Our customers weld frames and boxes from medium and thick plate, and can't find enough hand welders.
We want a floor-standing six-axis arc welding robot arm, complete with wire feeder and torch, to build into their cells.

1. Volume is 200 a year. Build cost is to stay under €14,000 with feeder and torch, without the control cabinet, and tooling must pay back within the first year.
2. It carries 8 kg at the tool flange, centred up to 100 mm in front of the flange and 80 mm off its axis.
3. Reach is 1,258 mm from the swivel axis to the wrist centre.
4. It swivels at least 150° each way. The elbow bends at least 80° past straight, to reach seams behind the arm.
5. The first three axes reach 150°/s, and the wrist axes 350°/s.
6. It runs from our 200 V three-phase cabinet, with at most 3.65 kW of axis motors. With the mains off, it stays put and keeps its position count.
7. It welds at 300 A and 60% duty, with 1.2 mm wire at 20 m/min, shielding gas and blow-out air. No welding current may pass through its bearings.
8. It works in spatter and grinding dust, to IP54. No supply lines may lie loose round the foot.
9. The cell's floor plate has four M16 threads on a 310 mm square and two 12 mm pins, at (132, 172) and (-132, -172) mm from its centre. Tools fit ISO 9409-1-40-4-M6.
10. Mass is at most 200 kg.
11. If any of the first three axes runs away at full speed into its end of travel, only a cheap, replaceable part may be lost, never a main structural piece.
12. The supply cables are changed with the robot bolted down.
13. We are machine builders with a small assembly crew. We can't grind gear teeth after hardening.

---

**What the load asks of each axis**

Reach fixes the links. I set the shoulder 100 mm ahead of the swivel axis, the lower arm at 550, and the wrist centre 600 along a forearm whose axis lies 100 above the elbow: 100 + 550 + √(100² + 600²) = 1,258 mm.

The worst static case is the arm straight out and level. First mass estimates are 17 kg for the lower arm, 23 for the elbow with its drives and the feeder, 10 for the forearm and 3 for the wrist. The flange stands 96 mm past the wrist centre, so the load's centre lies up to √(196² + 80²) = 212 mm from it.

- Shoulder: 78.5 N × 1.370 m + 9.81 × (3 × 1.158 + 10 × 0.95 + 23 × 0.55 + 17 × 0.275) ≈ 405 N m.
- Elbow: 78.5 × 0.820 + 9.81 × (3 × 0.608 + 10 × 0.4) ≈ 122 N m. Its own 23 kg, about 0.12 m off the axis, adds up to 27, here and at the shoulder.
- Bend: 78.5 × √(0.196² + 0.08²) ≈ 17 N m, plus about 2 for the wrist's own weight.
- Roll, with the wrist bent square: about 19 N m again. Twist: 78.5 × 0.08 ≈ 6 N m.

**Layout: what was weighed**

| Question | Chosen | Alternative, and why it loses |
|---|---|---|
| Elbow drive | Motor and reducer in the elbow | A parallel rod from the shoulder takes 6.7 kg off the elbow, about 36 N m at the shoulder. Its links fall into line every 180°, and this elbow turns 261° in all. |
| Swivel drive | Hollow reducer, motor beside it | A motor on the axis saves a gear pair, but blocks the cables' way up. They would then loop round the foot. |
| Wrist motors | Across the forearm, with belts | Motors at the elbow need two more nested shafts, with their bearings and gears, through the roll axis. Two 0.65 kg motors about 0.42 m out cost the elbow only 5 N m. |
| Main links | Sand castings | Dies don't pay back on 200 a year. Milling the lower arm from solid takes a billet of 718 × 202 × 104 mm, 41 kg, for a link that weighs 17 kg with its reducer carriers. |

**Motors and reducers against those torques**

Rated torque is no more than the motor's torque through its gearing at 80%, nor than the reducer's rating.

| Axis | Motor | Ratio | Rated / peak, N m | Speed, °/s |
|---|---|---|---|---|
| Swivel | 1 kW | 117 | 440 / 1,200 | 200 |
| Shoulder | 1.5 kW | 145.6 | 600 / 1,500 | 180 |
| Elbow | 750 W | 126 | 240 / 600 | 200 |
| Roll | 200 W | 80 | 36 / 98 | 400 |
| Bend | 100 W | 80 | 20 / 44 | 400 |
| Twist | 100 W | 50 | 12 / 36 | 600 |

The first three have cycloidal reducers and the wrist strain wave units. Their own output bearings carry the links; only the wrist fork has a second bearing. Bend has the least margin, 20 against about 19 N m.

At the shoulder, twelve M10 screws on a 96 mm circle hold the arm. At peak each resists 1,500 / 0.048 / 12 = 2.6 kN of slip, which needs 17 kN of clamp at a friction of 0.15. Screw class and torque are still to be set for that, with liquid gasket in the joint.

The swivel motor drives a 30-tooth pinion and a 108-tooth centre gear, module 1.5. At peak the teeth carry 1,200 / 32.5 / 0.081 ≈ 460 N over a 16 mm face. The flanks bear 190 × 2.5 × √(460 / (16 × 45) × 1.28) ≈ 430 MPa. 42CrMo4 bought hardened and tempered and then hobbed endures 600 or more, so no flank needs grinding.

**The wrist fork**

Reducer 5 sits in one cheek and locates the wrist. The ball bearing in the other cheek floats 0.3 mm each way, so the two don't fight. Both cheeks are bored in one holding. The twist drive enters through the trunnion on the bend axis and turns the corner in a mitre pair. Bending therefore also turns axis 6, and the controller corrects it.

**Getting cables through turning joints**

All the arm's lines rise through a 50 mm bore in axis 1. They are gripped below and again on the turret, with at least 620 mm free between: 170° / 0.62 m = 274° a metre, in cable rated for 360. The wrist leads have 700 mm free across the roll axis, 257° a metre.

On the arm, two trunks and two hoses share a conduit of 27 mm bore and fill 49% of it. The 15 mm welding lead would bring that to 79%, and it runs warm, so it is tied on outside.

**Keeping 300 A out of the bearings**

Feeder and torch are live. The feeder stands on a phenolic sole, which a bracket holds on the elbow housing. The torch lies in a phenolic saddle, and an insulating collar fills the 6 mm between its body and earthed metal. Lead and torch are sized for 350 A.

**Ends of travel**

At full reach the swivelling inertia is about 47 kg m², so a runaway at 200°/s carries ½ × 47 × 3.49² ≈ 290 J. The sun with its centre gear and the motor's rotor, which spin far faster, add an estimated 45 + 27 J: about 360 in all. A pin under the turret meets a soft steel tongue, 18 mm thick and 31 high. It bends at 225 × 31 × 18² / 4 = 565 N m, or 16 kN at the 36 mm from the pin to where the root's fillets begin. Bending 25° takes up an estimated 350 J as the steel hardens. The block is then changed. That is slow: its dowels stand 10 mm up into it, with only 5.5 mm free under the turret's deck, so the robot comes off the floor and the turret off the base. The dowels must be made to draw out upward: 239 mm from the axis, they stand clear of the deck's 212. A motor that keeps pushing at 1,200 N m adds about 100 J over the pin's 16 mm of travel, which is more than the tongue holds, so the cabinet must cut the drive. A runaway may be the very case in which it doesn't, so before release the tongue must be made thick enough to take all 460 J by itself, and pin, screws and dowels, the castings that hold them and the reducers' output bearings worked out for the greater force.

Shoulder and elbow meet urethane bumpers, 40 mm across and 20 high. Forward, the floor sets the range: with the arm at 150° the elbow's axis would be only 515 − 550 × cos 30° = 39 mm up, and its barrel has a radius of 74. The range therefore ends at 135°, and the arm meets its bumper at 136.5°. Even squashed flat, 212 mm from the axis, the bumper lets the arm on by only 20 / 212 rad = 5.4°. The elbow's axis is then still 515 − 550 × cos 38.1° = 82 mm up.

The shoulder's bumpers are too small for a runaway, though. Forward, with the forearm level, about 29 kg m² at 180°/s carry ½ × 29 × 3.14² ≈ 143 J, and the rotor an estimated 70 J. Over 18 mm of squash, a motor that keeps pushing adds 1,500 × 18 / 212 = 127 J and the arm's weight about 27 J: 367 in all. Reckoned like the elbow's, the bumper takes up 14 × (18 / 3.5)² = 370 J in those 18 mm, but urethane 20 mm high doesn't stand such a squash. At the rear, 338 mm from the axis, about 34 kg m² bring 168 + 70 + 75 + 18 = 331 J, or 17 mm. Before release both must be made larger, and the turret's lugs, the lower arm and the reducer's gearing worked out for their force.

**Pieces, materials and processes**

| Pieces | Material | Process, and what it asks |
|---|---|---|
| Base | Grey iron | Sand cast, milled; 8 mm drum wall, ribs that strut the reducer's pad |
| Turret | Ductile iron, as its lugs take the shoulder's stops | Sand cast with several cores, milled |
| Lower arm, elbow housing, forearm, wrist housing | A356-T6; iron weighs 2.6 times as much | Sand cast; 1.2° draft on most drawn faces, 3 mm stock on machined ones |
| Cast covers | A356 | Sand cast; one pattern serves both forearm sides |
| Guide tube, wrist shafts, trunnion, flange | C45 | Turned; bearing seats ground, seal lands on guide tube and shafts hardened |
| Drive tube, bulkhead, torch bracket and holder | 6061-T6 | Turned or milled |
| Stop block | S235, which bends without cracking | Milled |
| Lids, panels, brackets | DC01, S235 | Laser cut, some folded |
| Shroud round the drive tube | PA12 | Powder sintered, so no mould |

Servos, reducers, belts, mitre gears, feeder, torch and collision sensor are bought.

**Assembly and service**

1. Screw the stop block to the base. Hang reducer 1 under the turret, lower both onto the base, and bolt the carrier and guide tube from below.
2. Fit motor 1, the shoulder drive, the lower arm, and the elbow with its drive.
3. Build forearm and wrist on the bench, and join them to the elbow with a long key from the rear.
4. Fit bulkhead, panels, harness, feeder and torch.

The harness is clamped to a bracket that comes out with the rear connector plate. In the elbow, its tails plug into a panel under a hatch.

**Check against the brief**

| Need | Verdict |
|---|---|
| Cost, tooling | Not costed; parts and patterns must be priced before release. Sand patterns, shared wrist motors and reducers, and stock belts and mitre gears serve it. |
| 8 kg | Met on static torque at every axis, though bend's 19 of 20 N m rest on a guessed wrist weight and leave out acceleration. Bend's mean torque over a weld cycle must be worked out; above 20, it needs a larger reducer and a slower belt drive. |
| Reach | Met: 1,258 mm |
| Travel | Met: swivel ±170°, elbow 94° past straight |
| Speed | Met: 180°/s or more, and 400°/s or more at the wrist |
| Supply | Met: 3.65 kW on the six axes; each axis motor has a brake and an absolute encoder, backed by a cell in the base for about 5,000 h (3.6 Ah at 0.7 mA). The brakes' holding torque is to be confirmed: the shoulder's motor needs 432 / 145.6 = 3 N m. |
| Welding | Met by rating: 350 A against 300; 240 rpm × 22/26 × π × 39 mm gives 24.9 m/min. Gas and blow-out air have a valve each. The insulation that keeps the current out of the bearings is to be measured. |
| IP54 | To be tested |
| No loose lines at the foot | Met: they enter at the rear plate and rise inside |
| Floor plate and flange | Met: M16 on a 310 mm square, 12 mm holes at both pins, ISO 9409-1-40-4-M6 |
| Mass | Budget 160 kg; the links add up to about 180. Both are under 200; to be weighed. |
| Runaway | Both ends of the elbow to be worked out and tested. **Missed** at the swivel, whose tongue falls short, and at both ends of the shoulder, whose bumpers are too small. The spent stop block is cheap, but changing it means lifting the turret. |
| Cable change | Met for the harness through axis 1. The earth lead's screw lies under the reducer's pad, about 200 mm in from the rear opening; reaching it there is to be tested. If a hand can't, the screw must move toward the opening. |

Where the elbow folds, the forearm meets the shoulder barrel at about 84°. A fold of 82° would leave the bumper only about 3.5 mm, in which it takes up an estimated 14 J. The fold therefore ends at 77°, and the bumper meets its pad at 77.5°. That leaves it 14 mm, and an estimated 14 × (14 / 3.5)² = 224 J. A runaway at 200°/s brings ½ × 9 × 3.49² ≈ 55 J from about 9 kg m² of elbow, forearm, wrist and load, and an estimated 16 J from the rotor. A motor that keeps pushing adds 600 × 0.115 = 69 J, and the weight up to 17: 157 in all, or 27 kN at the pad. Reversed, the other bumper, 140 mm from the axis, gets about 130 J, which it takes up in 11 mm. The brief asks for none of the 5° given up. Whether the lower arm's pad, the cable box and the reducer's gearing bear such blows must be worked out before release, then tested.

Other trade-offs and open points:
- Emergency stops load the reducers' output bearings beyond their running moment. Whether they stay within the momentary one isn't shown: it must be worked out from the makers' ratings, and the stops made gentler if need be. Normal ramps must stay below the running moment.
- Where ranges combine, only the controller keeps the torch off arm, turret and floor. In a runaway nothing does. This stays open until the buyer says whether the cabinet has safety-rated axis limits.
- The lower arm has no motor whose frame would earth it, and the jacketed 200 V trunk runs along it in the conduit. If that chafed through, the arm would turn live, so a 4 mm² earth lead runs beside the conduit from the turret's deck to the arm's outer face. It has to flex with the shoulder. Wrist and tool have no earth strap, as no 200 V line runs on them.

The model doesn't have the stronger swivel stop, the draw-out dowels and the larger shoulder bumpers called for above yet: it still has the 18 mm tongue, and bumpers of 40 × 20 mm at the shoulder.

design.py (build123d, millimetres) builds the pieces and their assembly, and ends with product, the parts list, where each made piece names the folder of its shop programs. Its other words: bodies: what moves as one, the first standing still; joins: how the copies of a body hold; joints: a tree, each at 0 in the pose drawn; holds_by: the pair that keeps a setting, or hand, or load; flexible: thin and springy; stops: copies that meet at the end of a range; couples: gears, screws, belts and cables; springs: their two ends; cables: drawn only; order: each copy with the way it comes from, and how far; show: about six seconds of the product at work; stands: false if it is held, hung or bolted down; mounted: what a wall, door or bench holds; hosted: borne by the machine named in part_of; part_of: the larger machine; in_place: wound, tied or threaded where it sits; yearly: how many are made in a year; spec: the ratings, loads, sizes and flows of such a product; drives: what moves each axis; tools: tool points with their payload; unit: two parts of one bought reducer or screw. Part 1 of 7:

FILE: design.py
"""Six-axis arc welding robot with wire feeder and torch: 8 kg payload, 1,258 mm reach."""

import functools
import math
from collections import namedtuple

from build123d import *


# ---------------------------------------------------------------- axes and pose
SHOULDER_Y, SHOULDER_Z = -100, 515  # axis 2; the robot faces -y
ARM_L = 550  # axis 2 to axis 3
FOREARM_Z = 100  # axis 3 to axis 4
FOREARM_L = 600  # axis 3 to the wrist centre
FLANGE_L = 96  # wrist centre to the tool flange
LEAN, RISE, DROP = 26.5, 14.5, 55  # lower arm back from upright, forearm above level, flange axis below level
SWIVEL_RANGE, ROLL_RANGE, BEND_RANGE, TWIST_RANGE = 170, 180, 135, 200  # to each side
ARM_FORWARD, ARM_BACK = 135, 120  # from upright; much further forward, the elbow would strike the floor
ELBOW_FOLD, ELBOW_OPEN = 77, 184  # from the forearm square to the lower arm; at 84 it would strike the shoulder, and the bumper needs the room between
OVERRUN, ELBOW_OVERRUN = 1.5, 0.5  # degrees from the end of a range to its stop

SOLE_Z = 19  # the sole lies on the cell's floor plate, and the anchor screws reach so far into it; the plate is left out
HERE = Pos(0, 0, SOLE_Z)  # axis 1 at the sole, from which all heights are measured
AXIS_2 = Pos(0, SHOULDER_Y, SHOULDER_Z)
SHOULDER = HERE * AXIS_2
ARM = SHOULDER * Rot(-LEAN, 0, 0)  # z along the lower arm
ELBOW = ARM * Pos(0, 0, ARM_L) * Rot(LEAN - RISE, 0, 0)  # -y along the forearm
FORE = ELBOW * Pos(0, 0, FOREARM_Z)
WRIST = FORE * Pos(0, -FOREARM_L, 0) * Rot(RISE + DROP, 0, 0)  # -y along axis 6

# ---------------------------------------------------------------- threads and bolt patterns
PITCH = {3: 0.5, 4: 0.7, 5: 0.8, 6: 1, 8: 1.25, 10: 1.5, 12: 1.75, 16: 2, 20: 1.5, 25: 1.5, 32: 1.5}
CORE = {3: 2.5, 4: 3.3, 5: 4.2, 6: 5, 8: 6.8, 10: 8.5, 12: 10.2, 16: 14, 20: 18.5, 25: 23.5, 32: 30.5}
CLEAR = {3: 3.4, 4: 4.5, 5: 5.5, 6: 6.6, 8: 9, 10: 11, 12: 13.5, 16: 18}
CAP_HEAD = {3: (5.5, 2.5), 4: (7, 3), 5: (8.5, 4), 6: (10, 5), 8: (13, 6), 10: (16, 8), 12: (18, 10), 16: (24, 14)}  # ISO 4762: head, key
WASHER = {8: (8.4, 16, 1.6), 10: (10.5, 20, 2), 16: (17, 30, 3)}  # ISO 7089: bore, outside, thickness
BUTTON_HEAD = {3: (5.7, 2), 4: (7.6, 2.5), 5: (9.5, 3), 6: (10.5, 4)}  # ISO 7380
KEYWAY = {3: (1.8, 1.4), 5: (3, 2.3), 6: (3.5, 2.8)}  # DIN 6885, by the key's width: depth in the shaft and in the hub
KEY_W, KEY_L = 3, 8
HUB_WASHER = {3: (3.2, 12, 1), 5: (5.3, 20, 1.5)}  # under the screw in a shaft's end: bore, outside, thickness
CARRIER_DOWEL, SMALL_DOWEL, FINE_DOWEL = (6, 12), (4, 10), (3, 8)  # ISO 2338: diameter, length; half lies in each piece
ZERO_D, ZERO_DEPTH = 4, 4  # one reamed hole to each side of a joint; the two pins of a gauge enter them at that axis's zero
DRILL_ANGLE, JIG_DRILL_ANGLE = 140, 118
STOCK = 3  # left on a casting's machined faces
DRAFT = 1.2
DRUM_WALL, COLUMN_WALL, ARM_WALL, FOREARM_WALL, COVER_WALL = 8, 11, 8, 6, 4
BROAD_BLEND, BLEND, SMALL_BLEND = 10, 8, 3  # where the bodies of a casting meet
LEAD = 0.5  # lead-in chamfer
SEAL_LEAD, SEAL_LEAD_ANGLE = 2.5, 30  # length and slope of the lead-in of a bore that an O-ring enters
CENTRE_HOLE = 2.5  # deep, at 60 degrees
PLAY = 0.03  # off a pilot's diameter
SEAT_GRIP = 0.01  # off a bearing seat's diameter: K7
FLOAT = 0.3  # to each side of the fork bearing's outer ring, as reducer 5 locates the wrist
GAS_BORE = 4

Bolts = namedtuple("Bolts", "d length points")


def ring(count, pcd, start=None):
    """Points evenly round a pitch circle, half a step off the first axis unless start says otherwise."""
    start = 180 / count if start is None else start
    return tuple((pcd / 2 * math.cos(math.radians(start + 360 * k / count)), pcd / 2 * math.sin(math.radians(start + 360 * k / count))) for k in range(count))


def four(u, v):
    return (u, v), (-u, v), (-u, -v), (u, -v)


def pair(u, v):
    return (u, v), (-u, v)


CENTRE = ((0, 0),)

# ---------------------------------------------------------------- bought drives
# Pilots, lengths and ratings are those of the size named; the reducers' screws and ports stand on plain circles
Cycloid = namedtuple("Cycloid", "output body flange nose flange_from flange_to length case_bolts output_bolts grease ratio")
REDUCER_1 = Cycloid(140, 182, 222, 7, 30, 55, 73, Bolts(10, 40, ring(8, 204)), Bolts(10, 35, ring(8, 118)), -59, 32.5)
REDUCER_2 = Cycloid(120, 152, 183, 8, 24, 40, 66, Bolts(8, 30, ring(12, 168)), Bolts(10, 35, ring(12, 96)), 28, 145.6)
REDUCER_3 = Cycloid(84, 110, 133, 8, 24, 36, 62, Bolts(6, 25, ring(12, 123)), Bolts(8, 30, ring(9, 62)), 18, 126)
Servo = namedtuple("Servo", "side pilot pilot_h shaft shaft_l bolts flange_t stator_l brake_l encoder_l encoder_d key plug end_bolt")
SERVO_1 = Servo(100, 95, 3, 19, 45, Bolts(8, 25, ring(4, 115)), 12, 110, 40, 28, 70, 6, 20, Bolts(6, 16, CENTRE))
SERVO_2 = Servo(130, 110, 5, 22, 50, Bolts(8, 25, ring(4, 145)), 12, 110, 25, 22, 80, 6, 20, Bolts(6, 45, CENTRE))
SERVO_3 = Servo(80, 70, 3, 19, 40, Bolts(6, 20, ring(4, 90)), 8, 70, 24, 18, 60, 6, 12, Bolts(6, 45, CENTRE))
SERVO_4 = Servo(60, 50, 3, 14, 30, Bolts(5, 14, ring(4, 70)), 8, 62, 30, 23, 50, 5, 8, Bolts(5, 12, CENTRE))
SERVO_5 = Servo(40, 30, 2.5, 8, 25, Bolts(4, 10, ring(2, 46, 45)), 6, 52, 30, 20, 36, 3, 7, Bolts(3, 8, CENTRE))
INPUT_GEAR_Z = 13  # from the output face to the tip of an input gear, which a screw draws onto the motor's shaft
WAVE_RATIO = 50
WAVE_OUTPUT_D, WAVE_BODY_D, WAVE_FLANGE_D = 38, 62, 79  # size 17 unit of axes 5 and 6
WAVE_NOSE, WAVE_FLANGE_FROM, WAVE_L = 4, 24, 32
WAVE_FLOOR, WAVE_HUB_END, WAVE_DOWEL = 15, 30.5, ((9.5, 0),)  # floor of the flexspline's cup, and the back of the wave generator
WAVE_CASE_BOLTS, WAVE_OUTPUT_BOLTS = Bolts(4, 20, ring(6, 71)), Bolts(4, 14, ring(8, 28))
FLANGE_OUTPUT_BOLTS, FLANGE_GRIP = WAVE_OUTPUT_BOLTS._replace(length=12), 4.5
ROLL_OUTPUT_D, ROLL_CASE_D, ROLL_OUTPUT_L, ROLL_L, ROLL_BORE = 110, 85, 22, 48, 28  # size 25 hollow unit of axis 4
ROLL_OUTPUT_BOLTS, ROLL_CASE_BOLTS = Bolts(5, 30, ring(8, 99)), Bolts(5, 20, ring(6, 72, 0))
ROLL_HUB_D, ROLL_HUB_L, ROLL_HUB_BOLTS = 52, 10, Bolts(3, 10, ring(4, 44))
ROLL_DOWEL = ring(1, 99, 0)

# ---------------------------------------------------------------- base
FOOT_W, FOOT_T, FOOT_CLIP = 374, 20, 30
DRUM_R, DRUM_H = 181, 152
ANCHORS, JACKS = Bolts(16, 40, four(155, 155)), Bolts(16, 45, four(164, 116))
SPOT = 2  # depth of a spot face
DATUM_AT, DATUM_L, DATUM_FACE = 137, 32, FOOT_W / 2 + 1.5  # three milled pads on the foot's edges, square to axis 1's zero
FLOOR_DOWEL_D, FLOOR_DOWEL_DEPTH, FLOOR_DOWELS = 12, 12, ((132, 172), (-132, -172))  # H7, for the floor plate's round and diamond pins
BOTTOM_COVER_W, BOTTOM_RECESS, BOTTOM_COVER_BOLTS = 364, 4.5, Bolts(4, 8, ring(8, 370))  # an octagon, so wide over its flats, sunk in the sole
WEB_Z, WEB_T = 90, 14
RIB_T, RIB_FOOT_Z, RIB_ANGLES = 9, 8, (0, 45, 135, 180, 225, 270, 315)  # they strut the reducer's pad from the foot; the harness takes the place of the eighth
PAD_R, PAD_UNDER, PAD_TOP, OUTPUT_1_Z = 82, 85, 110, 105  # seat of reducer 1
REAR_BOX_W, REAR_BOX_Y, REAR_BOX_H = 240, 265, 118
PLATE_Z, PLATE_W, PLATE_H, PLATE_T = 60, 232, 108, 3
GASKET_T, GASKET_SET = 1.5, 1.2  # as cut and as squeezed
HATCH_W, HATCH_H = 212, 76
PLATE_BOLTS = Bolts(5, 12, (*four(107, 46), (0, 46), (0, -46)))
SOCKETS = {"main": (32, (80, -12)), "motor": (32, (-80, 12)), "signal": (25, (26, -16)), "weld": (25, (-32, -16)), "gas": (12, (6, 24)), "air": (12, (36, 24)),
           "grease": (12, (-24, 24))}  # thread, place on the plate; a ring spanner passes round each nut
CELL_HATCH_X, CELL_HATCH_AT, CELL_HATCH_W, CELL_HATCH_H, CELL_HATCH_RIM = 121.5, (203, 70), 108, 82, 10  # in the rear box's far side; it carries the cell and its board
CELL_HATCH_BOLTS, CELL_THREAD, CELL_AT = Bolts(4, 10, four(49, 36)), 25, (-24, 0)
BOARD_AT, BOARD_W, BOARD_H, BOARD_T, BOARD_BOLTS, STANDOFF_L = (19, 0), 44, 56, 1.6, Bolts(3, 8, four(17, 23)), 8
BOARD_R, BOARD_PLUG_V = 2, 17
GAUGE_HOLES, GAUGE_PINS = (*pair(7, 45), *pair(7, 116)), pair(7, 31)  # the zeroing gauge of axis 1 is screwed and pinned here, and touches the stop pin
GAUGE_BOSS_W, GAUGE_BOSS_T = 32, 18  # keeps those holes blind
TAG_Z, TAG_ANGLES = 42, (212, 222)  # two small blind holes in the drum
GUIDE_D, GUIDE_BORE, GUIDE_TOP, GUIDE_FLANGE_D, GUIDE_FLANGE_T = 58, 50, 244, 88, 6
GUIDE_BOLTS = Bolts(5, 14, ring(4, 76))
GUIDE_NOSE = 3.5  # length of the lead-in that opens the lip seal, to ISO 6194-1
EARTH_AT, LUG_T, LUG_L, LUG_BOLT = (0, 59), 0.8, 18, Bolts(6, 10, CENTRE)  # on the bare underside of the reducer's pad
TURRET_EARTH_AT, ARM_EARTH_AT = (-92, -40), (-28, 178)  # the ends of the lower arm's earth lead: (x, y) on the turret's deck, (y, z) on the arm's outer face
# The harness is clamped on a bracket that comes out with the connector plate. It dips, turns up through axis 1 and is gripped again only on the turret
HARNESS_CLIP, HARNESS_BOLT = (44, 15, 2, 30), Bolts(6, 8, CENTRE)  # bundle, width, thickness, reach from its eye
HARNESS_CLIP_Y, HARNESS_Z, HARNESS_BEND = 145, 31, 60  # its place; height and radius of the dip
SHELF_Z, SHELF_T, SHELF_L, SHELF_H, SHELF_FROM, SHELF_TO, SHELF_BOLTS = 25, 4, 130, 23, 56, 98, Bolts(5, 10, ((66, 21), (88, 21)))  # that bracket
STOP_R, STOP_PIN_D, STOP_PIN_Z = 196, 24, 122
STOP_PIN_SEAT, STOP_PIN_BORE = 4, 13  # the pin stands on its whole end face in a bore of the turret; depth of the screw's head
# The stop block's tongue stands in the pin's path. It is soft, and a crash bends it: 25 degrees take up 350 J at 14 to 27 kN. The block is then changed.
STOP_BLOCK_W, STOP_BLOCK_FRONT, STOP_BLOCK_REAR, STOP_BLOCK_H = 122, 212, 264, 32
TONGUE_W, TONGUE_TIP, TONGUE_ROOT, TONGUE_SLOT, TONGUE_LIFT = 18, 185, 240, 18, 1  # its underside is clear of the base
STOP_PAD_W, STOP_PAD_H, STOP_PAD_T = 20, 20, 8  # for a touch at jogging speed
STOP_BLOCK_BOLTS, STOP_PIN_BOLT = Bolts(8, 30, (*pair(38, 221), *pair(38, 245))), Bolts(12, 40, CENTRE)  # class 12.9
STOP_DOWEL, STOP_DOWELS = (10, 20), pair(52, 233)
STOP_BLOCK_Z = REAR_BOX_H + 0.5

# ---------------------------------------------------------------- turret
DECK_R, DECK_Z, LIP_T, RING_R, DECK_TOP = 212, 156, 11, 178, 222
CASE_1_Z = OUTPUT_1_Z + REDUCER_1.flange_to
MODULE, CENTRE_TEETH, PINION_TEETH, GEAR_Z, GEAR_W, BACKLASH = 1.5, 108, 30, 194, 16, 0.08
MOTOR_1_Y, MOTOR_1_Z = MODULE * (CENTRE_TEETH + PINION_TEETH) / 2, 240
GEAR_ROOM_D, GEAR_ROOM_Z, SEAL_1_D, SEAL_1_T = 176, 214, 72, 8
SUN_FLANGE_D, SUN_PILOT_D, SUN_BOLTS = 96, 70, Bolts(5, 16, ring(6, 83))
SUN_BEARING, SUN_FOOT, SUN_FLOAT = (65, 85, 10), 30, 1  # two 6813: one in the reducer's carrier locates the sun, and one floats in the turret
SEAL_1_Z = GEAR_ROOM_Z + SUN_BEARING[2] + SUN_FLOAT
BOSS_R, BOSS_Z = 48, 264
CAP_D, CAP_TOP = 60, 287
CAP_Z, CAP_SEAT_D, CAP_SEAT_L, CAP_BORE, INSERT_D, INSERT_T = 248, 68, 10, 50, 54, 12  # the tube cap turns with the turret, and its insert shuts the tube
INSERT_PLAY = 0.8  # on the diameter of each line, which slides and twists in the insert
MOTOR_CLIP, MOTOR_CLIP_X, MOTOR_CLIPS = (15, 12, 1.5, 15), 70, {1: ((112, 305), -90), 2: ((60, 360), 180)}  # on the column's far side, for the leads of motors 1 and 2: eye and turn
INSERT_Z = CAP_TOP - 3 - INSERT_T
LINES = {"weld": (15, (-11, 9)), "power": (13.5, (-13, -7)), "signal": (10, (-1, -16)), "motor 1": (9, (13, 10)), "motor 2": (9, (12, -11)), "encoder 1": (6, (3, 17)),
         "encoder 2": (6, (16, -1)), "gas": (6, (-1, -4)), "air": (6, (2, 4))}  # diameter, and place in the bundle that rises through axis 1
BARREL_R, COLUMN_X, COLUMN_FOOT_Y, COLUMN_REAR_Y, COLUMN_REAR_Z = 105, 72, -163, 165, 375
ARCH_FRONT_Y, ARCH_REAR_Y, ARCH_Z = -124, 32, 404
SCOOP_W, SCOOP_H, SCOOP_R, SCOOP_Z, SCOOP_DEPTH = 108, 72, 17, 394, 25
SCOOP_Y, SCOOP_LEAN = -187, 8  # the middle of its rim, on the column's leaning front
SCOOP_DISH = ((0, 0), (0.3, 3), (0.6, 9), (0.8, 15), (0.94, 23), (1, 31))  # share of the depth, and how far the dish has drawn in from its rim
PLATE_RIVETS = pair(34, 446)  # blind holes for the rating plate, which is left off
COLUMN_FRONT_Y = -194  # at that height
JUNCTION_X, JUNCTION_IN_X, JUNCTION_W, JUNCTION_R, LID_T = -222, -108, 176, 45, 2
DRAINS = ((-168, 40), (-168, -40))
LID_BOLTS = Bolts(5, 10, ((-200, 64), (-200, -64), (-119, 77), (-119, -77)))
CONDUIT_D, CONDUIT_BORE, CONDUIT_FOOT = 32, 27, (-154, -42)
GROMMET_D, GROMMET_BORE, LID_GROMMETS = 28, 22, ((-180, 44), (-143, 52), (-196, 11))
LID_LINES = {"power": (0, (0, -4.5)), "gas": (0, (-4, 7)), "air": (0, (4, 7)), "weld": (1, (0, 0)), "signal": (2, (0, 0))}  # the grommet that grips each line, and its place there
WELD_FOOT = (-144, -2)  # the arm's welding lead plugs in behind the conduit
FRONT_PAD_X, FRONT_PAD_Y, FRONT_PAD_Z, FRONT_PAD_W, FRONT_PAD_H = 104, -160, 207, 30, 27
EYE_X, EYE_Z = -36, 628
OUTLET_1_AT, INLET_2_AT = (74, 0), (-18, SHOULDER_Y + 16)  # for grease; reducer 1 is filled from below, and spills at its open top plug
GUARD_AT, GUARD_W, GUARD_L, GUARD_H, GUARD_T, GUARD_R, GUARD_BOLTS = (-94, 12), 24, 56, 42, 4, 4, Bolts(5, 12, ((0, 8), (0, -8)))
BUMPER_D, BUMPER_H, BUMPER_X = 40, 20, -95
OUTPUT_X = -86  # output faces of reducers 2 and 3
MOTOR_2_X, MOTOR_3_X = 10, 0
SEAL_2, SEAL_3 = (32, 47, 7), (28, 40, 7)  # shaft, bore, width
MOTOR_SEAL, BOLT_SEAL = (25, 40, 7), (6.7, 11, 1)  # the oil seal of motor 1, whose face closes the gear room; the bonded seal under each draw bolt

# ---------------------------------------------------------------- lower arm
ARM_IN_X, ARM_PARTING_X, ARM_CHAMFER_X, ARM_OUT_X = -74, -130, -152, -178
HUB_2_R, HUB_2_X, HUB_3_R, HUB_3_X = 101, -128, 67, -140
RIM_X, RIM_R = -143, 7  # the rounded rim of the shoulder hub
DISH = ((HUB_2_X, 1.5), (-131, 6), (-135, 9), (-140, 11.5), (RIM_X - 1, 15))  # the teardrop recess inside it: x, and how far its wall stands from the cover
WAIST_2, WAIST_3 = (68, 130), (60, 470)  # half width and height at each end of the beam
WEB_2_X, WEB_3_X, WELL_2_D, WELL_3_D = -106, -104, 130, 86
HUB_COVER_2_R, HUB_COVER_2_TIP, HUB_COVER_3_D, COVER_T = 78, (72, 26), 112, 2  # the shoulder's is a teardrop: height and radius of its tip
HUB_COVER_2_BOLTS, HUB_COVER_3_BOLTS = Bolts(4, 10, ring(3, 143, 30)), Bolts(4, 10, ring(4, 100))
WINDOW_Z, WINDOW_L, WINDOW_W = 278, 144, 44
MOUTH_2_Z, MOUTH_3_Z = 150, 416
CLIP_X, CLIP_PLACES = -124, ((0, 245), (0, 312))
ARM_PAD_X, ARM_PAD_ROOT_Y, ARM_PAD_FROM, ARM_PAD_TO = -88, -54, 396, 460
FRONT_STOP = AXIS_2 * Rot(ARM_FORWARD + OVERRUN, 0, 0) * Pos(BUMPER_X, -66 - BUMPER_H, 212) * Rot(-90, 0, 0)
REAR_STOP = AXIS_2 * Rot(-ARM_BACK - OVERRUN, 0, 0) * Pos(BUMPER_X, 63 + BUMPER_H, 338) * Rot(90, 0, 0)

# ---------------------------------------------------------------- elbow housing
ELBOW_R, ELBOW_END_X, ELBOW_BORE, MOTOR_COVER_L = 74, 84, 124, 34
MOTOR_COVER_BOLTS = Bolts(5, 16, ring(4, 134, 0))
ROOF_T = 12
HOUSING_X, HOUSING_TOP, HOUSING_FRONT_Y, HOUSING_REAR_Y = 69, 204, -150, 48
NECK_R, NECK_Y = 82, -188
CASE_4_Y, ROLL_WALL_T, ROLL_WALL_BORE = -160, 12, 58
SIDE_BOX_X, SIDE_BOX_FRONT, SIDE_BOX_REAR, SIDE_BOX_UNDER, SIDE_BOX_TOP = -124, -156, -80, 86, 182
CROWN_Z, CROWN_R, CROWN_REAR_Y, GROMMET_Z = 217, 260, -102, 210  # the roof arches over housing and cable box, in front of the feeder's pad
BOX_STEP_X, BOX_STEP_Y, BOX_STEP_Z = -86, -152, 173  # the roof's gusset stands back from the box's front
CONDUIT_HEAD, ELBOW_BUMPER_AT = (-109, 154), (-100, -127)
SIDE_PAD_X, SIDE_PAD, SIDE_PAD_HOLE, GUSSET_T = -74, (46, 56, 6, -19, 130), (-18, 140), 8  # a pad for a cable clamp behind the cable box; the gusset between barrel and neck
WELD_HEAD, WELD_GLAND = (-102, 116), Bolts(25, 8, CENTRE)  # its hexagon turns clear of the conduit's fitting
PORT_X, PORT_AT, PORT_W, PORT_H, PORT_RIM = 73, (-80, 144), 134, 98, 11  # the opening in the far side, which the plug panel closes
PORT_BOLTS, PANEL_BOLTS, HATCH_L, HATCH_LEDGE = Bolts(4, 14, four(60, 42)), Bolts(3, 8, ((60, 0), (-60, 0))), 52, 6  # the hatch is a cup over the plugs
PANEL_GROMMET_AT, PANEL_LINES = (-38, -2), {"power": (0, -5.5), "signal": (0, 7.5)}  # the trunks pass out through the panel, and their tails plug into its face
CONNECTORS = {"Motor": (18, 12, 4), "Signal": (14, 10, 3), "Feeder": (16, 12, 4)}  # width, height, and the diameter of the tail
SOCKET_BACK, SOCKET_FRONT, PLUG_TOP, TRUNK_END = 12, 8, 18, 6  # from the panel's inner face
PLUGS = {"motor 3": (7, "Motor", (18, -26)), "encoder 3": (5, "Signal", (44, -26)), "motor 4": (6, "Motor", (-8, 0)), "encoder 4": (5, "Signal", (-8, -26)),
         "wrist 0": (4.5, "Motor", (44, 0)), "wrist 1": (4.5, "Signal", (44, 26)), "wrist 2": (4.5, "Motor", (18, 0)), "wrist 3": (4.5, "Signal", (18, 26)),
         "feeder": (7, "Feeder", (-36, 27)), "sensor": (4, "Signal", (-8, 26))}  # each lead's diameter, connector and place on the panel
FOLD_STOP = Pos(0, 0, ARM_L) * Rot(ELBOW_FOLD + ELBOW_OVERRUN, 0, 0) * Pos(*ELBOW_BUMPER_AT, SIDE_BOX_UNDER - BUMPER_H)  # where the folded elbow's bumper meets the lower arm's pad
# The reversed elbow's cable box meets a bumper in a recess of the lower arm's rear flank, and has room there to follow it
OPEN_STOP = Pos(0, 0, ARM_L) * Rot(-ELBOW_OPEN - ELBOW_OVERRUN, 0, 0) * Pos(-104, SIDE_BOX_REAR + BUMPER_H, 140) * Rot(90, 0, 0)
OPEN_RECESS_X, OPEN_RECESS_DOWN, OPEN_RECESS_UP = -128, 35, 54  # its closed end, and its floor each way along the arm; it leaves the flank whole for the shoulder's rear bumper
FEEDER_PAD_BOLTS = Bolts(8, 16, ((-25, -20), (35, -20), (-25, -78), (35, -78)))
FEEDER_GROMMETS = ((24, -116), (-14, -116))
BULKHEAD_T, BELT_COVER_L = 8, 47
BULKHEAD_BOLTS, BELT_COVER_BOLTS = Bolts(4, 12, (*pair(63, 10), *pair(16, 98))), Bolts(4, 25, (*pair(51, 54), *pair(38, -33)))
BULKHEAD_DOWELS = pair(58, 32)
SHROUD_D, SHROUD_WALL, SHROUD_PLAY, SHROUD_GAP = 52, 1.6, 0.4, 1.5  # the fixed sleeve round the drive tube; it ends so far short of the bulkhead
SHROUD_FLANGE_D, SHROUD_FLANGE_T = 62, 2
BULKHEAD_CABLE_AT, GLAND_THREAD, GLAND_L = (42, 14), Bolts(20, 7, CENTRE), 16
BELT_PITCH, BELT_W, BELT_T, MOTOR_4_Z = 3, 9, 1.2, 59.5  # HTD 3M; belt 237 long
TEETH_4, TEETH_5, TEETH_6 = (30, 48), (20, 32), (20, 20)  # motor's pulley, driven pulley
BELT_4_Y, TUBE_END_Y, TUBE_END_D, TUBE_BORE = 63, 75, 33, 25
TUBE_TAIL, TUBE_CLIP = 3, (31.3, 37.5, 5.2, 1.5)  # the tube runs on past the pulley for a DIN 471 33: bore, outside, height of the lugs, thickness
LINER_D, LINER_BORE, LINER_SEAT, LINER_BEARING = 22, 17, 20, (20, 27, 4)  # bonded in the forearm, and carried at the rear by a 6704 in the drive tube
LINER_RING, LINER_RING_T, LINER_RING_Y, BOND_GAP = (25, 28), 1.2, 72.5, 0.02  # the 6704 is bonded in its seat, behind a snap ring SB 27: bore, outside
LEAD_PLACES = ring(4, 6.6)  # the wrist's four leads in their bundle
LEAD_TURN_R, LEAD_TURN_FROM, LEAD_TURN_PITCH = 36, -280, 38  # their spare turn in the forearm's cone
LEAD_CLIP, LEAD_CLIP_Y, LEAD_CLIP_BOLT = (11, 12, 1.5, 16), -346, Bolts(4, 8, CENTRE)  # it grips them past that turn, under the side cover: bundle, width, thickness, reach from its eye

# ---------------------------------------------------------------- forearm and wrist
SKIRT_R, SKIRT_Y, OUTPUT_4_Y = 85, -190, CASE_4_Y - ROLL_L
FOREARM_X, FOREARM_H, CHEEK_R, FORK_X, FORK_ROOT_Y = 66, 54, 52, 43, -502
SIDE_COVER_Y, SIDE_COVER_R, SIDE_COVER_X = -314, 51, 95
SIDE_COVER_BOLTS = Bolts(4, 16, ((-324, 43), (-324, -43), (-548, 45), (-548, -45)))
MOTOR_5_Y, MOTOR_6_Y, MOTOR_SEAT_X = -450, -384, 60  # belts 378 and 492 long
MOTOR_PLATE_W, MOTOR_PLATE_H, MOTOR_PLATE_T, MOTOR_PLATE_BOLTS = 50, 80, 4, Bolts(4, 12, four(15, 35))
HOLE_Y, HOLE_L, HOLE_H = -417, 126, 58  # the window under each side cover
RECESS_Y, RECESS_L = -523, 44  # in each cheek
BELT_X, PULLEY_W, PULLEY_FLANGE, HUB_OVER = 75, 10.5, 1, 0.5  # a hub stands so far past its shaft's end, so that the screw clamps it
WRIST_R, WRIST_X, WRIST_NECK_R, WRIST_BORE = 46, 41, 41, 37
OUTPUT_5_X, OUTPUT_6_L, WRIST_WALL = 30, 78, 8
INPUT_COVER_T, INPUT_BOSS_D, INPUT_BOSS_L = 4, 30, 8.5
SMALL_BEARING, TUBE_BEARING, FORK_BEARING = (10, 22, 6), (35, 47, 7), (60, 78, 10)  # 6900, 6807, 6812
TUBE_JOURNAL_D = TUBE_BEARING[0] + 0.01  # k5; the 6807 has C3 clearance, as the aluminium tube grows in it when warm
PILOT_BEARING, WRIST_SEAL = (6, 15, 5), (12, 22, 4)  # a 696 in each reducer's output; the lip seal at each wrist pulley
CLIP_T, CLIP_GROOVE, SHAFT_CLIP, BORE_CLIP = 1, 1.1, (9.6, 13, 3.3), (18, 23, -4.2)  # DIN 471 10 and DIN 472 22: bore, outside, height of the lugs
WAVE_HUB_FROM, WAVE_CLIP = 19, (7.6, 10, 3.2, 0.8)  # a DIN 471 8 holds each wave generator against its shaft's shoulder
SHIELD_SET = 0.3  # a bearing's shields lie so far behind the faces of its rings
DATUM_BORE = 10  # reamed with the trunnion's bore; the other side of the wrist housing is zeroed on it
TRUNNION_BOLTS, RETAINER_BOLTS = Bolts(4, 30, ring(4, 46)), Bolts(3, 8, ring(4, 85))
MITRE_TEETH, MITRE_BACK, SHAFT_END_D, FLAT = 24, 24, 8, 0.5

# ---------------------------------------------------------------- feeder and torch
FEEDER = ELBOW * Pos(0, 0, 251) * Rot(-6, 0, 0)
FEEDER_X, FEEDER_W, FEEDER_L, FEEDER_H, FEEDER_SOLE, WIRE_X, WIRE_Z, BRACKET_T = -63, 56, 184, 128, 8, -41, 74, 4
FEEDER_BOLTS = Bolts(8, 20, ((-62, -17), (22, -17)))
WELD_LUG_BOLT, WELD_LUG_T, WELD_LUG_L = Bolts(8, 12, CENTRE), 3, 44
FLANGE_BOLTS, FLANGE_DOWEL = Bolts(6, 16, ring(4, 40)), ((20, 0),)  # ISO 9409-1-40-4-M6
FLANGE_PILOT_D, FLANGE_RECESS_D, FLANGE_DOWEL_L = 50, 25, 20  # of that standard; the dowel passes through the flange into its hub
FLANGE_HUB_D, FLANGE_HUB_T, FLANGE_RIM_D, FLANGE_RIM_T, FLANGE_RIM_BOLTS = 72, 9, 67, 3, Bolts(4, 10, ring(6, 59, 0))
SENSOR_D, SENSOR_V, SENSOR_FROM, SENSOR_SEAT, BRACKET_END = 54, 51, 93, 132, 140  # along axis 6, and up from it
ADAPTER_D, ADAPTER_T, ADAPTER_NECK_D, ADAPTER_END = 54, 9, 28, 126
ADAPTER_BOLTS, ADAPTER_DOWEL = Bolts(6, 20, pair(7, 0)), (0, -9)
BRACKET_FROM, BRACKET_STEP, BRACKET_TAIL_R, BRACKET_WEB_V = 124, 133, 18, 13  # the bracket's lower step, on the adapter's neck
AIR_INLET_AT, AIR_INLET_R, AIR_STUD, AIR_ELBOW_W, AIR_BARB_L = 140, 18, Bolts(8, 6, CENTRE), 12, 10  # the brass elbow on the torch's tail, for the blow-out air
SENSOR_BOLTS, HOLDER_BOLTS = Bolts(4, 16, ring(4, 44)), Bolts(4, 40, pair(8, 0))
STEM_D, STEM_NECK_D, STEM_NECK_TO, STEM_WAY_D = 30, 24, 150, 35  # the stem tilts 10 degrees before it meets the bracket
SENSOR_DOWELS, STEM_DOWELS, SADDLE_DOWELS, TORCH_DOWELS = pair(22, 0), ((0, 9), (0, -9)), pair(14, 83), pair(17, 0)
HOLDER_FROM, HOLDER_TO, CLAMP_TO, TORCH_V, TORCH_W, TORCH_BEND = 164, 200, 242, 115, 48, 35
SADDLE_V, CLAMP_V, CLAMP_CAP_V, CLAMP_CAP_T = 78, 103, 127, 5
CLAMP_BOLTS, SADDLE_BOLTS = Bolts(5, 40, four(17, 14)), Bolts(5, 40, pair(7, 92))
LIVE_GAP = 6  # between the torch's live body and earthed metal; the collar of the torch's insulating tail fills it
NECK_CORNER, NECK_BEND_R = 281, 55
COLLAR_FROM, COLLAR_TO, NOZZLE_FROM, NOZZLE_TO = 20, 40, 74, 150  # from the neck's corner
TORCH_BORE = 5  # for wire and gas
NOZZLE = WRIST * Pos(0, -NECK_CORNER, TORCH_V) * Rot(90 + TORCH_BEND, 0, 0)  # z toward the work
HOOD_FROM, HOOD_TOP, HOOD_T, HOOD_BOLTS = 103, 136, 1.5, Bolts(4, 8, ((-171, 91), (-186, 91)))
POINTER_V, POINTER_D, POINTER_L = 68, 18, 104


# ---------------------------------------------------------------- planes and outlines
def on_x(x, way=1, y=0, z=0):
    return Plane((x, y, z), x_dir=(0, 1, 0), z_dir=(way, 0, 0))


def on_y(y, way=1, x=0, z=0):
    return Plane((x, y, z), x_dir=(1, 0, 0), z_dir=(0, way, 0))


def on_z(z, way=1, x=0, y=0):
    return Plane((x, y, z), x_dir=(1, 0, 0), z_dir=(0, 0, way))


def rounded(*corners):
    """The circles (u, v, r) that round a polygon's corners (u, v) or (u, v, radius); r is negative where the outline turns right."""
    circles = []
    for before, corner, after in zip(corners[-1:] + corners[:-1], corners, corners[1:] + corners[:1]):
        at, radius = Vector(corner[:2]), corner[2] if len(corner) > 2 else 0
        a, b = (Vector(before[:2]) - at).normalized(), (Vector(after[:2]) - at).normalized()
        centre = at + (a + b).normalized() * (radius / math.sin(math.radians(a.get_angle(b) / 2))) if radius else at
        circles.append((centre.X, centre.Y, radius if b.cross(a).Z > 0 else -radius))
    return circles


def oblong(w, h, r, u=0, v=0):
    """The circles at the corners of a rounded rectangle, or at the two ends of a slot."""
    return list(dict.fromkeys((u + a, v + b, r) for a, b in four(w / 2 - r, h / 2 - r)))


def grown(circles, by):
    return [(u, v, r + by) for u, v, r in circles]


def spans(circles):
    """The straight runs (from, to) of a band drawn anticlockwise round the circles, each leaving the circle of its own number."""
    runs = []
    for (u0, v0, r0), (u1, v1, r1) in zip(circles, circles[1:] + circles[:1]):
        way = math.atan2(v1 - v0, u1 - u0) + math.asin((r0 - r1) / math.hypot(u1 - u0, v1 - v0))
        runs.append(((u0 + r0 * math.sin(way), v0 - r0 * math.cos(way)), (u1 + r1 * math.sin(way), v1 - r1 * math.cos(way))))
    return runs


def outline(shape):
    """The face inside that band, or inside a circle if shape is a diameter."""
    if not isinstance(shape, list):
        return Face(Wire.make_circle(shape / 2))
    runs, edges = spans(shape), []
    for (_, _, r), (came, arrives), (leaves, goes) in zip(shape, runs[-1:] + runs[:-1], runs):
        if r:
            edges.append(Edge.make_tangent_arc(arrives, Vector(arrives) - Vector(came), leaves))
        edges.append(Edge.make_line(leaves, goes))
    return Face(Wire(edges))


def prism(plane, shape, length, taper=0):
    face = plane * outline(shape)
    return Solid.extrude_taper(face, plane.z_dir * length, taper) if taper else Solid.extrude(face, plane.z_dir * length)


def drawn(shape, x0, x1, parting=0, edge=0, draft=DRAFT):
    """An outline in (y, z) from x0 to x1, which leans in by the draft on each side of the parting; edge rounds its ends."""
    mirrored = [(u, -v, r) for u, v, r in reversed(shape)] if isinstance(shape, list) else shape
    halves = [prism(plane, side, length, draft) for plane, side, length in ((on_x(parting), shape, x1 - parting), (on_x(parting, -1), mirrored, parting - x0)) if length]
    solid = halves[0].fuse(*halves[1:]) if halves[1:] else halves[0]
    ends = [e for e in solid.edges() if abs(e.center().X - parting) > 0.1 and e.bounding_box().size.X < 0.01]
    return solid.solid().fillet(edge, ends) if edge else solid.solid()


def turned(plane, *corners):
    """A profile of corners (r, h) or (r, h, radius), revolved about the plane's normal."""
    return Solid.revolve(Plane.XZ * outline(rounded(*corners)), 360, Axis.Z).moved(plane.location)


def block(x0, x1, y0, y1, z0, z1, edge=0):
    solid = Solid.make_box(x1 - x0, y1 - y0, z1 - z0, Plane((x0, y0, z0)))
    return solid.fillet(edge, solid.edges()) if edge else solid


def pins(plane, d, points, length):
    return [Solid.make_cylinder(d / 2, length, plane.shift_origin(plane.from_local_coords(p))) for p in points]


# ---------------------------------------------------------------- machined features; each piece keeps the list of its own
FEATURES, NOTED = {}, []


def piece(make):
    @functools.cache
    @functools.wraps(make)
    def made(*sizes):
        NOTED.clear()
        part = make(*sizes)
        FEATURES[made, sizes] = list(NOTED)
        return part

    return made


def features(make, *sizes):
    make(*sizes)
    return FEATURES[make, sizes]


def note(kind, name, plane, **sizes):
    NOTED.append(dict(kind=kind, name=name, plane=plane, **sizes))


def faced(name, plane, shape, above=STOCK + 1, hollow=0):
    """Takes off all that stands on the plane within the shape; hollow is the diameter of an opening in its middle."""
    note("face", name, plane, shape=shape, above=above, hollow=hollow)
    add(prism(plane, shape, above), mode=Mode.SUBTRACT)


def sunk(name, plane, shape, depth, hollow=0, fit=False, sealed=False, bored=True):
    """A pocket or bore; a fit is H7 and has a lead-in, a long one if it is sealed by an O-ring. Unless bored, it is finished in line from the other side."""
    note("pocket", name, plane, shape=shape, depth=depth, hollow=hollow, fit=fit, bored=bored)
    add(prism(plane.offset(-depth), shape, depth), mode=Mode.SUBTRACT)
    if fit:
        led_in(name, plane, shape, sealed)


def led_in(name, plane, d, sealed):
    long, angle = (SEAL_LEAD, SEAL_LEAD_ANGLE) if sealed else (LEAD, 45)
    wide = long * math.tan(math.radians(angle))
    note("lead in", name, plane, d=d, long=long, angle=angle)
    add(turned(plane, (0, -long), (d / 2, -long), (d / 2 + wide, 0), (0, 0)), mode=Mode.SUBTRACT)


def back_faced(name, plane, d, under, hollow):
    """Faces the far side of a wall, through its bore."""
    note("back face", name, plane, d=d, under=under, hollow=hollow)
    add(prism(plane.offset(-under), d, under), mode=Mode.SUBTRACT)


def holes(plane, points, *profile):
    tool = turned(Plane.XY, *profile)
    add([tool.moved(plane.location * Pos(*p)) for p in points], mode=Mode.SUBTRACT)


def point_of(d, angle=DRILL_ANGLE):
    return d / 2 / math.tan(math.radians(angle / 2))


def drilled(name, plane, d, points, depth, above=0):
    note("drill", name, plane, d=d, points=points, depth=depth, above=above)
    holes(plane, points, (0, -depth - point_of(d)), (d / 2, -depth), (d / 2, above), (0, above))


def cleared(name, plane, bolts, depth, above=0):
    drilled(name, plane, CLEAR[bolts.d], bolts.points, depth + 1, above)


def spotted(name, plane, d, points, above):
    """Spot faces or counterbores, with their floors on the plane."""
    note("spot face", name, plane, d=d, points=points, above=above)
    add(pins(plane, d, points, above), mode=Mode.SUBTRACT)


def counterbored(name, plane, bolts, depth, grip):
    spotted(name, plane.offset(-depth), CAP_HEAD[bolts.d][0] + (0.6 if bolts.d < 5 else 1), bolts.points, depth)
    cleared(name, plane.offset(-depth), bolts, grip)


def spigot(name, plane, d, around, high):
    """Mills down to the plane all round a pilot of diameter d."""
    note("spigot", name, plane, d=d, around=around, high=high)
    add(turned(plane, (d / 2, 0), (around / 2, 0), (around / 2, high + 1), (d / 2 - LEAD - 1, high + 1), (d / 2, high - LEAD)), mode=Mode.SUBTRACT)


def milled(plane, shape, high):
    """A blank that is faced and profiled from a block; the plane is its top."""
    note("blank", "blank", plane, shape=shape, high=high)
    extrude(plane * outline(shape), -high)


def sheet(shape, thickness, *cutouts):
    """A flat blank on z = 0; a cut-out is an outline, or (diameter, points)."""
    note("sheet", "blank", Plane.XY, shape=shape, thickness=thickness, cutouts=cutouts)
    with BuildSketch() as flat:
        add(outline(shape))
        for cutout in cutouts:
            if isinstance(cutout, list):
                add(outline(cutout), mode=Mode.SUBTRACT)
            else:
                with Locations(*cutout[1]):
                    Circle(cutout[0] / 2, mode=Mode.SUBTRACT)
    extrude(flat.sketch, thickness)


def reamed(name, plane, d, points, depth, above=0):
    note("ream", name, plane, d=d, points=points, depth=depth, above=above)
    r = (round(d) - (0.2 if d < 13 else 0.5)) / 2
    holes(plane, points, (0, -depth - 1 - point_of(2 * r)), (r, -depth - 1), (r, -depth), (d / 2, -depth), (d / 2, above), (0, above))


def dowelled(name, plane, dowel, points):
    reamed(name, plane, dowel[0], points, dowel[1] / 2 + 0.5)


def jigged(name, plane, d, points, depth, above, ream=False):
    """Blind holes that are made in a jig on the drill press."""
    core = d - 0.2 if ream else d
    note("jig", name, plane, d=d, core=core, points=points, depth=depth, above=above)
    holes(plane, points, (0, -depth - point_of(core, JIG_DRILL_ANGLE)), *dict.fromkeys([(core / 2, -depth), (d / 2, -depth)]), (d / 2, above), (0, above))


def zero_hole(name, plane, depth=ZERO_DEPTH):
    jigged(name, plane, ZERO_D, CENTRE, depth + 1, 1.5, ream=True)


def tapped(name, plane, bolts, grip=0, above=0, through=0, passage=0):
    """Threads for screws that clamp grip, or through a wall; passage drills on so deep."""
    d, pitch, r = bolts.d, PITCH[bolts.d], CORE[bolts.d] / 2
    depth = (through or bolts.length - grip) + 2 * pitch
    core = max(depth + 1.6 * pitch, passage)
    note("tap", name, plane, d=d, points=bolts.points, depth=depth, core=core, above=above, length=through or depth)
    holes(plane, bolts.points, (0, -core - point_of(2 * r)), (r, -core), (r, -depth), (d / 2, -depth), (d / 2, above), (0, above))


def stepped(start, steps, chamfer):
    """The line (r, z) along steps (diameter, up to z), with its outside corners broken; a negative chamfer is for a bore."""
    line, side = [], math.copysign(1, chamfer)
    for k, (d, end) in enumerate(steps):
        r, before, after = d / 2, steps[k - 1][0] if k else None, steps[k + 1][0] if k + 1 < len(steps) else None
        low, high = (abs(chamfer) if other is None else max(min(abs(chamfer), side * (d - other) / 4), 0) for other in (before, after))
        line += [(r - side * low, start), (r, start + low)] if low else [(r, start)]
        line += [(r, end - high), (r - side * high, end)] if high else [(r, end)]
        start = end
    return line


def lathed(start, outside, inside=(), chamfer=LEAD, nose=0):
    """A turned blank along z, from its steps outside and inside; nose is the length of a lead-in for a seal at its far end."""
    outer = stepped(start, outside, chamfer)
    if nose:
        d, end = outside[-1]
        outer[-2:] = [(d / 2, end - nose), (d / 2 - nose * math.tan(math.radians(SEAL_LEAD_ANGLE)), end)]
    inner = stepped(start, inside, -chamfer) if inside else [(0, start), (0, outside[-1][1])]
    note("turn", "blank", Plane.XY, outer=outer, inner=inner if inside else [])
    add(turned(Plane.XY, *outer, *reversed(inner)))


def grooved(name, d, z, width):
    note("groove", name, Plane.XY, d=d, z=z, width=width)
    add(turned(Plane.XY, (d / 2, z), (d / 2 + 4, z), (d / 2 + 4, z + width), (d / 2, z + width)), mode=Mode.SUBTRACT)


def bore_grooved(name, d, z, width):
    note("bore groove", name, Plane.XY, d=d, z=z, width=width)
    add(prism(on_z(z), d, width), mode=Mode.SUBTRACT)


def threaded(d, z0, z1, pitch=None):
    note("thread", "thread", Plane.XY, d=d, pitch=pitch or PITCH[d], z0=z0, z1=z1)


def threads(make, *sizes):
    found = []
    for cut in features(make, *sizes):
        if cut["kind"] == "tap":
            ends = [[tuple(cut["plane"].from_local_coords((*p, h))) for h in (0, -cut["length"])] for p in cut["points"]]
            found += [{"male": False, "d": cut["d"], "pitch": PITCH[cut["d"]], "from": a, "to": b} for a, b in ends]
        if cut["kind"] in ("thread", "nut"):
            found.append({"male": cut["kind"] == "thread", "d": cut["d"], "pitch": cut["pitch"], "from": (0, 0, cut["z0"]), "to": (0, 0, cut["z1"])})
    return found


PLUG = Bolts(8, 8, CENTRE)  # grease plug
BUMPER_STUD = Bolts(8, 12, CENTRE)
CLIP_BOLT, HUB_BOLT, END_THREAD = Bolts(5, 12, CENTRE), SERVO_5.end_bolt, 2  # a servo's shaft is tapped so many diameters deep
MOTOR_CLIP_BOLT = CLIP_BOLT._replace(length=10)


# ---------------------------------------------------------------- castings: each is its skin less its room, then machined
def carrier_dowel(c):
    """On the circle of the output screws, between two of them."""
    return ((math.hypot(*c.output_bolts.points[0]), 0),)


BOTTOM_COVER = rounded(*[(u, v, 12) for u, v in ring(8, BOTTOM_COVER_W / math.cos(math.pi / 8))])
STOP_BLOCK_PAD = oblong(STOP_BLOCK_W + 8, STOP_BLOCK_REAR - STOP_BLOCK_FRONT + 2, 6, 0, (STOP_BLOCK_FRONT + STOP_BLOCK_REAR) / 2 - 1)


def datum_outlines(length, wide, r, middle):
    """Two on the foot's front edge, and one on the edge under the arm."""
    return [*[oblong(length, wide, r, x, -middle) for x in (DATUM_AT, -DATUM_AT)], oblong(wide, length, r, -middle, -DATUM_AT)]

@functools.cache
def base_skin():
    half, clip = FOOT_W / 2 + 0.5, FOOT_W / 2 - FOOT_CLIP + 3
    corners = [(half, clip), (clip, half), (-clip, half), (-half, clip), (-half, -clip), (-clip, -half), (clip, -half), (half, -clip)]
    with BuildPart() as skin:
        extrude(on_z(-STOCK) * outline(rounded(*[(*c, 14) for c in corners])), FOOT_T + STOCK, taper=2)
        fillet(skin.edges().group_by(Axis.Z)[-1], 2)
        add(turned(Plane.XY, (0, FOOT_T - 1), (DRUM_R + 3.5, FOOT_T - 1), (DRUM_R + 3.5, FOOT_T), (DRUM_R + 1.4, FOOT_T + 3, 4), (DRUM_R - 1.4, DRUM_H, 2), (0, DRUM_H)))
        box = prism(on_z(-STOCK), oblong(REAR_BOX_W + 4, 160, 8, 0, REAR_BOX_Y + STOCK + 2.5 - 80), REAR_BOX_H + STOCK, DRAFT)
        add(box.fillet(3, box.edges().group_by(Axis.Z)[-1]) - block(-200, 200, REAR_BOX_Y + STOCK, 400, -10, 200))
        fillet(skin.edges(Select.NEW), SMALL_BLEND)
        extrude(on_z(-STOCK) * outline(oblong(24, CELL_HATCH_W + 8, 3, CELL_HATCH_X + STOCK + 2 - 12, CELL_HATCH_AT[0])), REAR_BOX_H - 1, taper=DRAFT)
        extrude(on_z(REAR_BOX_H - 1) * outline(STOP_BLOCK_PAD), STOCK + 1, taper=5)
        add([prism(on_z(-STOCK), pad, FOOT_T + STOCK - 2.5, DRAFT) for pad in datum_outlines(DATUM_L, 16, 2, DATUM_FACE + STOCK - 8)])
    return skin.part


@functools.cache
def base_room():
    r, under, top = DRUM_R - DRUM_WALL, PAD_UNDER - STOCK, PAD_TOP + STOCK
    with BuildPart() as room:
        ribs = [Rot(0, 0, angle) * block(0, DRUM_R, -RIB_T / 2, RIB_T / 2, -30, DRUM_H) for angle in RIB_ANGLES]
        bays = turned(Plane.XY, (PAD_R - 4, -10), (r, -10), (r - 1, WEB_Z), (PAD_R - 2, WEB_Z)) - ribs
        add([bay.fillet(6, bay.edges()) for bay in bays.solids()])
        add(turned(Plane.XY, (0, -12), (r + 1, -12), (r + 0.5, RIB_FOOT_Z), (PAD_R + 6, under), (GUIDE_D / 2 - STOCK, under), (GUIDE_D / 2 - STOCK, top + 10), (0, top + 10)))
        add(turned(Plane.XY, (0, PAD_TOP - 2), (REDUCER_1.output / 2 - STOCK, PAD_TOP - 2), (REDUCER_1.output / 2 - STOCK, top), (PAD_R, top, 3), (PAD_R + 6, WEB_Z + WEB_T, 6),
                   (r - 2, WEB_Z + WEB_T, 6), (r - 1, DRUM_H + 10), (0, DRUM_H + 10)))
        inside = REAR_BOX_W / 2 - DRUM_WALL
        add(block(-GAUGE_BOSS_W / 2, GAUGE_BOSS_W / 2, -DRUM_R - 6, GAUGE_BOSS_T - DRUM_R, RIB_FOOT_Z + 10, 130, 5), mode=Mode.SUBTRACT)
        add(block(-inside, inside, 120, REAR_BOX_Y - 14, 10, REAR_BOX_H - 14, 6) - Solid.make_cylinder(DRUM_R, 140, on_z(WEB_Z - 6)) - Solid.make_cylinder(r - 12, 100))
        add(prism(on_y(130, 1, 0, 47), oblong(HATCH_W - 8, 70, 8), 60))
        add(prism(on_y(REAR_BOX_Y - 30, 1, 0, PLATE_Z), oblong(HATCH_W, HATCH_H, 8), 45))
    return room.part


@piece
def make_base():
    with BuildPart() as base:
        add(base_skin())
        add(base_room(), mode=Mode.SUBTRACT)
        faced("sole", on_z(0, -1), oblong(FOOT_W + 24, FOOT_W + 110, 32, 0, -43), hollow=2 * (DRUM_R - 20))
        sunk("recess for the bottom cover", on_z(0, -1), grown(BOTTOM_COVER, 0.5), BOTTOM_RECESS, hollow=2 * (DRUM_R - DRUM_WALL))
        tapped("bottom cover", on_z(BOTTOM_RECESS, -1), BOTTOM_COVER_BOLTS, COVER_T)
        reamed("pins of the floor plate", on_z(0, -1), FLOOR_DOWEL_D, [(x, -y) for x, y in FLOOR_DOWELS], FLOOR_DOWEL_DEPTH)
        faced("seat of the carrier screws", on_z(PAD_UNDER, -1), 2 * PAD_R + 8, hollow=GUIDE_D - 2 * STOCK)
        sunk("mouth for the O-ring", on_z(PAD_UNDER, -1), GUIDE_D - 0.6, 2 * SEAL_LEAD, hollow=GUIDE_D - 2 * STOCK)
        led_in("mouth for the O-ring", on_z(PAD_UNDER, -1), GUIDE_D, sealed=True)
        tapped("guide tube", on_z(PAD_UNDER, -1), GUIDE_BOLTS, GUIDE_FLANGE_T)
        tapped("grease hose", on_z(PAD_UNDER, -1, REDUCER_1.grease), PLUG, passage=PAD_TOP - PAD_UNDER)
        tapped("earth screw", on_z(PAD_UNDER, -1, *EARTH_AT), LUG_BOLT, LUG_T)
        faced("top of the reducer pad", on_z(PAD_TOP), 2 * PAD_R + 8, hollow=REDUCER_1.output - 2 * STOCK)
        sunk("pilot for the carrier", on_z(PAD_TOP), REDUCER_1.output, PAD_TOP - OUTPUT_1_Z, hollow=GUIDE_D - 2 * STOCK, fit=True)
        sunk("bore for the guide tube", on_z(OUTPUT_1_Z), GUIDE_D, OUTPUT_1_Z - PAD_UNDER + 1, hollow=GUIDE_D - 2 * STOCK, fit=True)
        cleared("carrier screws", on_z(OUTPUT_1_Z), REDUCER_1.output_bolts, OUTPUT_1_Z - PAD_UNDER)
        dowelled("carrier dowel", on_z(OUTPUT_1_Z), CARRIER_DOWEL, carrier_dowel(REDUCER_1))
        spotted("anchor seats", on_z(FOOT_T - SPOT), 32, ANCHORS.points, SPOT + 1)
        spotted("jack nut seats", on_z(FOOT_T - SPOT), 30, JACKS.points, SPOT + 3)
        cleared("anchors", on_z(FOOT_T - SPOT), ANCHORS, FOOT_T)
        for way_past in datum_outlines(DATUM_L + 16, 18, 8, DATUM_FACE + 9):
            sunk("datum pad", on_z(FOOT_T), way_past, FOOT_T + 0.5)
        tapped("jack screws", on_z(0, -1), JACKS, through=FOOT_T)
        faced("stop block pad", on_z(STOP_BLOCK_Z), grown(STOP_BLOCK_PAD, 4))
        tapped("stop block", on_z(STOP_BLOCK_Z), STOP_BLOCK_BOLTS, through=16.5)
        dowelled("dowels of the stop block", on_z(STOP_BLOCK_Z), STOP_DOWEL, STOP_DOWELS)
        faced("seat of the connector plate", on_y(REAR_BOX_Y, 1, 0, PLATE_Z), oblong(REAR_BOX_W + 30, REAR_BOX_H + 30, 32))
        tapped("connector plate", on_y(REAR_BOX_Y, 1, 0, PLATE_Z), PLATE_BOLTS, PLATE_T)
        faced("seat of the battery hatch", on_x(CELL_HATCH_X, 1, *CELL_HATCH_AT), oblong(CELL_HATCH_W + 12, CELL_HATCH_H + 10, 10), above=STOCK + 2)
        sunk("window for the cell", on_x(CELL_HATCH_X, 1, *CELL_HATCH_AT), oblong(CELL_HATCH_W - 2 * CELL_HATCH_RIM, CELL_HATCH_H - 2 * CELL_HATCH_RIM, 10), DRUM_WALL + 3)
        tapped("battery hatch", on_x(CELL_HATCH_X, 1, *CELL_HATCH_AT), CELL_HATCH_BOLTS, through=DRUM_WALL + 2)
        tapped("zeroing gauge", on_y(-DRUM_R + 1.5, -1), Bolts(6, 8, GAUGE_HOLES), above=4)
        reamed("pins of the zeroing gauge", on_y(-DRUM_R + 1.5, -1), 6, GAUGE_PINS, 8, 4)
        for angle in TAG_ANGLES:
            jigged("tag holes", Plane(Rot(0, 0, angle) * on_x(DRUM_R, 1, 0, TAG_Z).location), 5, CENTRE, 3, 2)
    return base.part


def lug(stop, outer, inner, z):
    """The buttress under a shoulder stop; outer and inner are the y of its foot, which stands at z."""
    top = sorted(((p.Y, p.Z, 5) for p in ((stop * Pos(0, v, STOCK)).position for v in (-27, 27))), reverse=True)
    foot = sorted([(outer, z, 3), (inner, z, 3)])
    solid = drawn(rounded(*foot, *top), BUMPER_X - 23, 10 - COLUMN_X, 10 - COLUMN_X)
    return solid.fillet(1.5, solid.edges().group_by(Axis.X)[0])


def outlet_boss():
    """It runs in to the boss on axis 1."""
    return prism(on_z(DECK_TOP - 6), [(BOSS_R - 8, OUTLET_1_AT[1], 11), (*OUTLET_1_AT, 11)], 16)


@functools.cache
def turret_skin():
    foot, wide = DECK_TOP - 14, JUNCTION_W / 2 + (JUNCTION_IN_X - JUNCTION_X) * math.tan(math.radians(DRAFT))
    column = [(COLUMN_FOOT_Y + 7, foot + 6, 7), (COLUMN_REAR_Y - 7, foot + 6, 7), (COLUMN_REAR_Y - 36, COLUMN_REAR_Z - 36, 36), (38, COLUMN_REAR_Z + 61, -34), (SHOULDER_Y, SHOULDER_Z, BARREL_R)]
    with BuildPart() as skin:
        add(turned(Plane.XY.rotated((0, 0, 180)), (0, DECK_Z), (DECK_R, DECK_Z, 3), (DECK_R, DECK_Z + LIP_T, 5), (RING_R + 2, DECK_Z + 30, 10), (RING_R, DECK_TOP - 3, 14), (BOSS_R + 12, DECK_TOP + 1), (0, DECK_TOP + 1)))
        box = rounded((JUNCTION_X, -JUNCTION_W / 2, JUNCTION_R), (JUNCTION_IN_X, -wide, 10), (JUNCTION_IN_X, wide, 10), (JUNCTION_X, JUNCTION_W / 2, JUNCTION_R))
        add(prism(on_z(DECK_Z - 10), box, 100))
        fillet(skin.edges(Select.NEW), BLEND)
        add(block(-250, 250, -250, 250, DECK_Z, DECK_TOP + STOCK), mode=Mode.INTERSECT)
        add(drawn(column, -COLUMN_X, COLUMN_X, edge=3))
        fillet(skin.edges(Select.NEW), BLEND)
        add(prism(on_x(-COLUMN_X + 6, -1, SHOULDER_Y, SHOULDER_Z), 2 * BARREL_R - 6, 6 + STOCK, DRAFT))
        add(drawn(oblong(56, 30, 5, SHOULDER_Y, EYE_Z + STOCK - 15), -COLUMN_X + 1, 0))
        add([lug(FRONT_STOP, FRONT_PAD_Y + 14, -100, FRONT_PAD_Z + 6), lug(REAR_STOP, 172, 112, DECK_Z + 8)])
        pad = oblong(52, FRONT_PAD_H + 2, 3, FRONT_PAD_Y - STOCK + 25, FRONT_PAD_Z)
        add([drawn(pad, *sorted((way * (COLUMN_X - 12), way * (FRONT_PAD_X + FRONT_PAD_W / 2))), way * (COLUMN_X - 12)) for way in (1, -1)])  # the transport pads run in to the column
        add(prism(on_z(DECK_TOP - 6), oblong(GUARD_W - 2, GUARD_L - 4, 8, *GUARD_AT), 6 + STOCK + 2))
        add(outlet_boss())
    return skin.part


SCOOP = Plane((0, SCOOP_Y, SCOOP_Z), x_dir=(1, 0, 0), z_dir=(0, -1, 0)).rotated((SCOOP_LEAN, 0, 0))
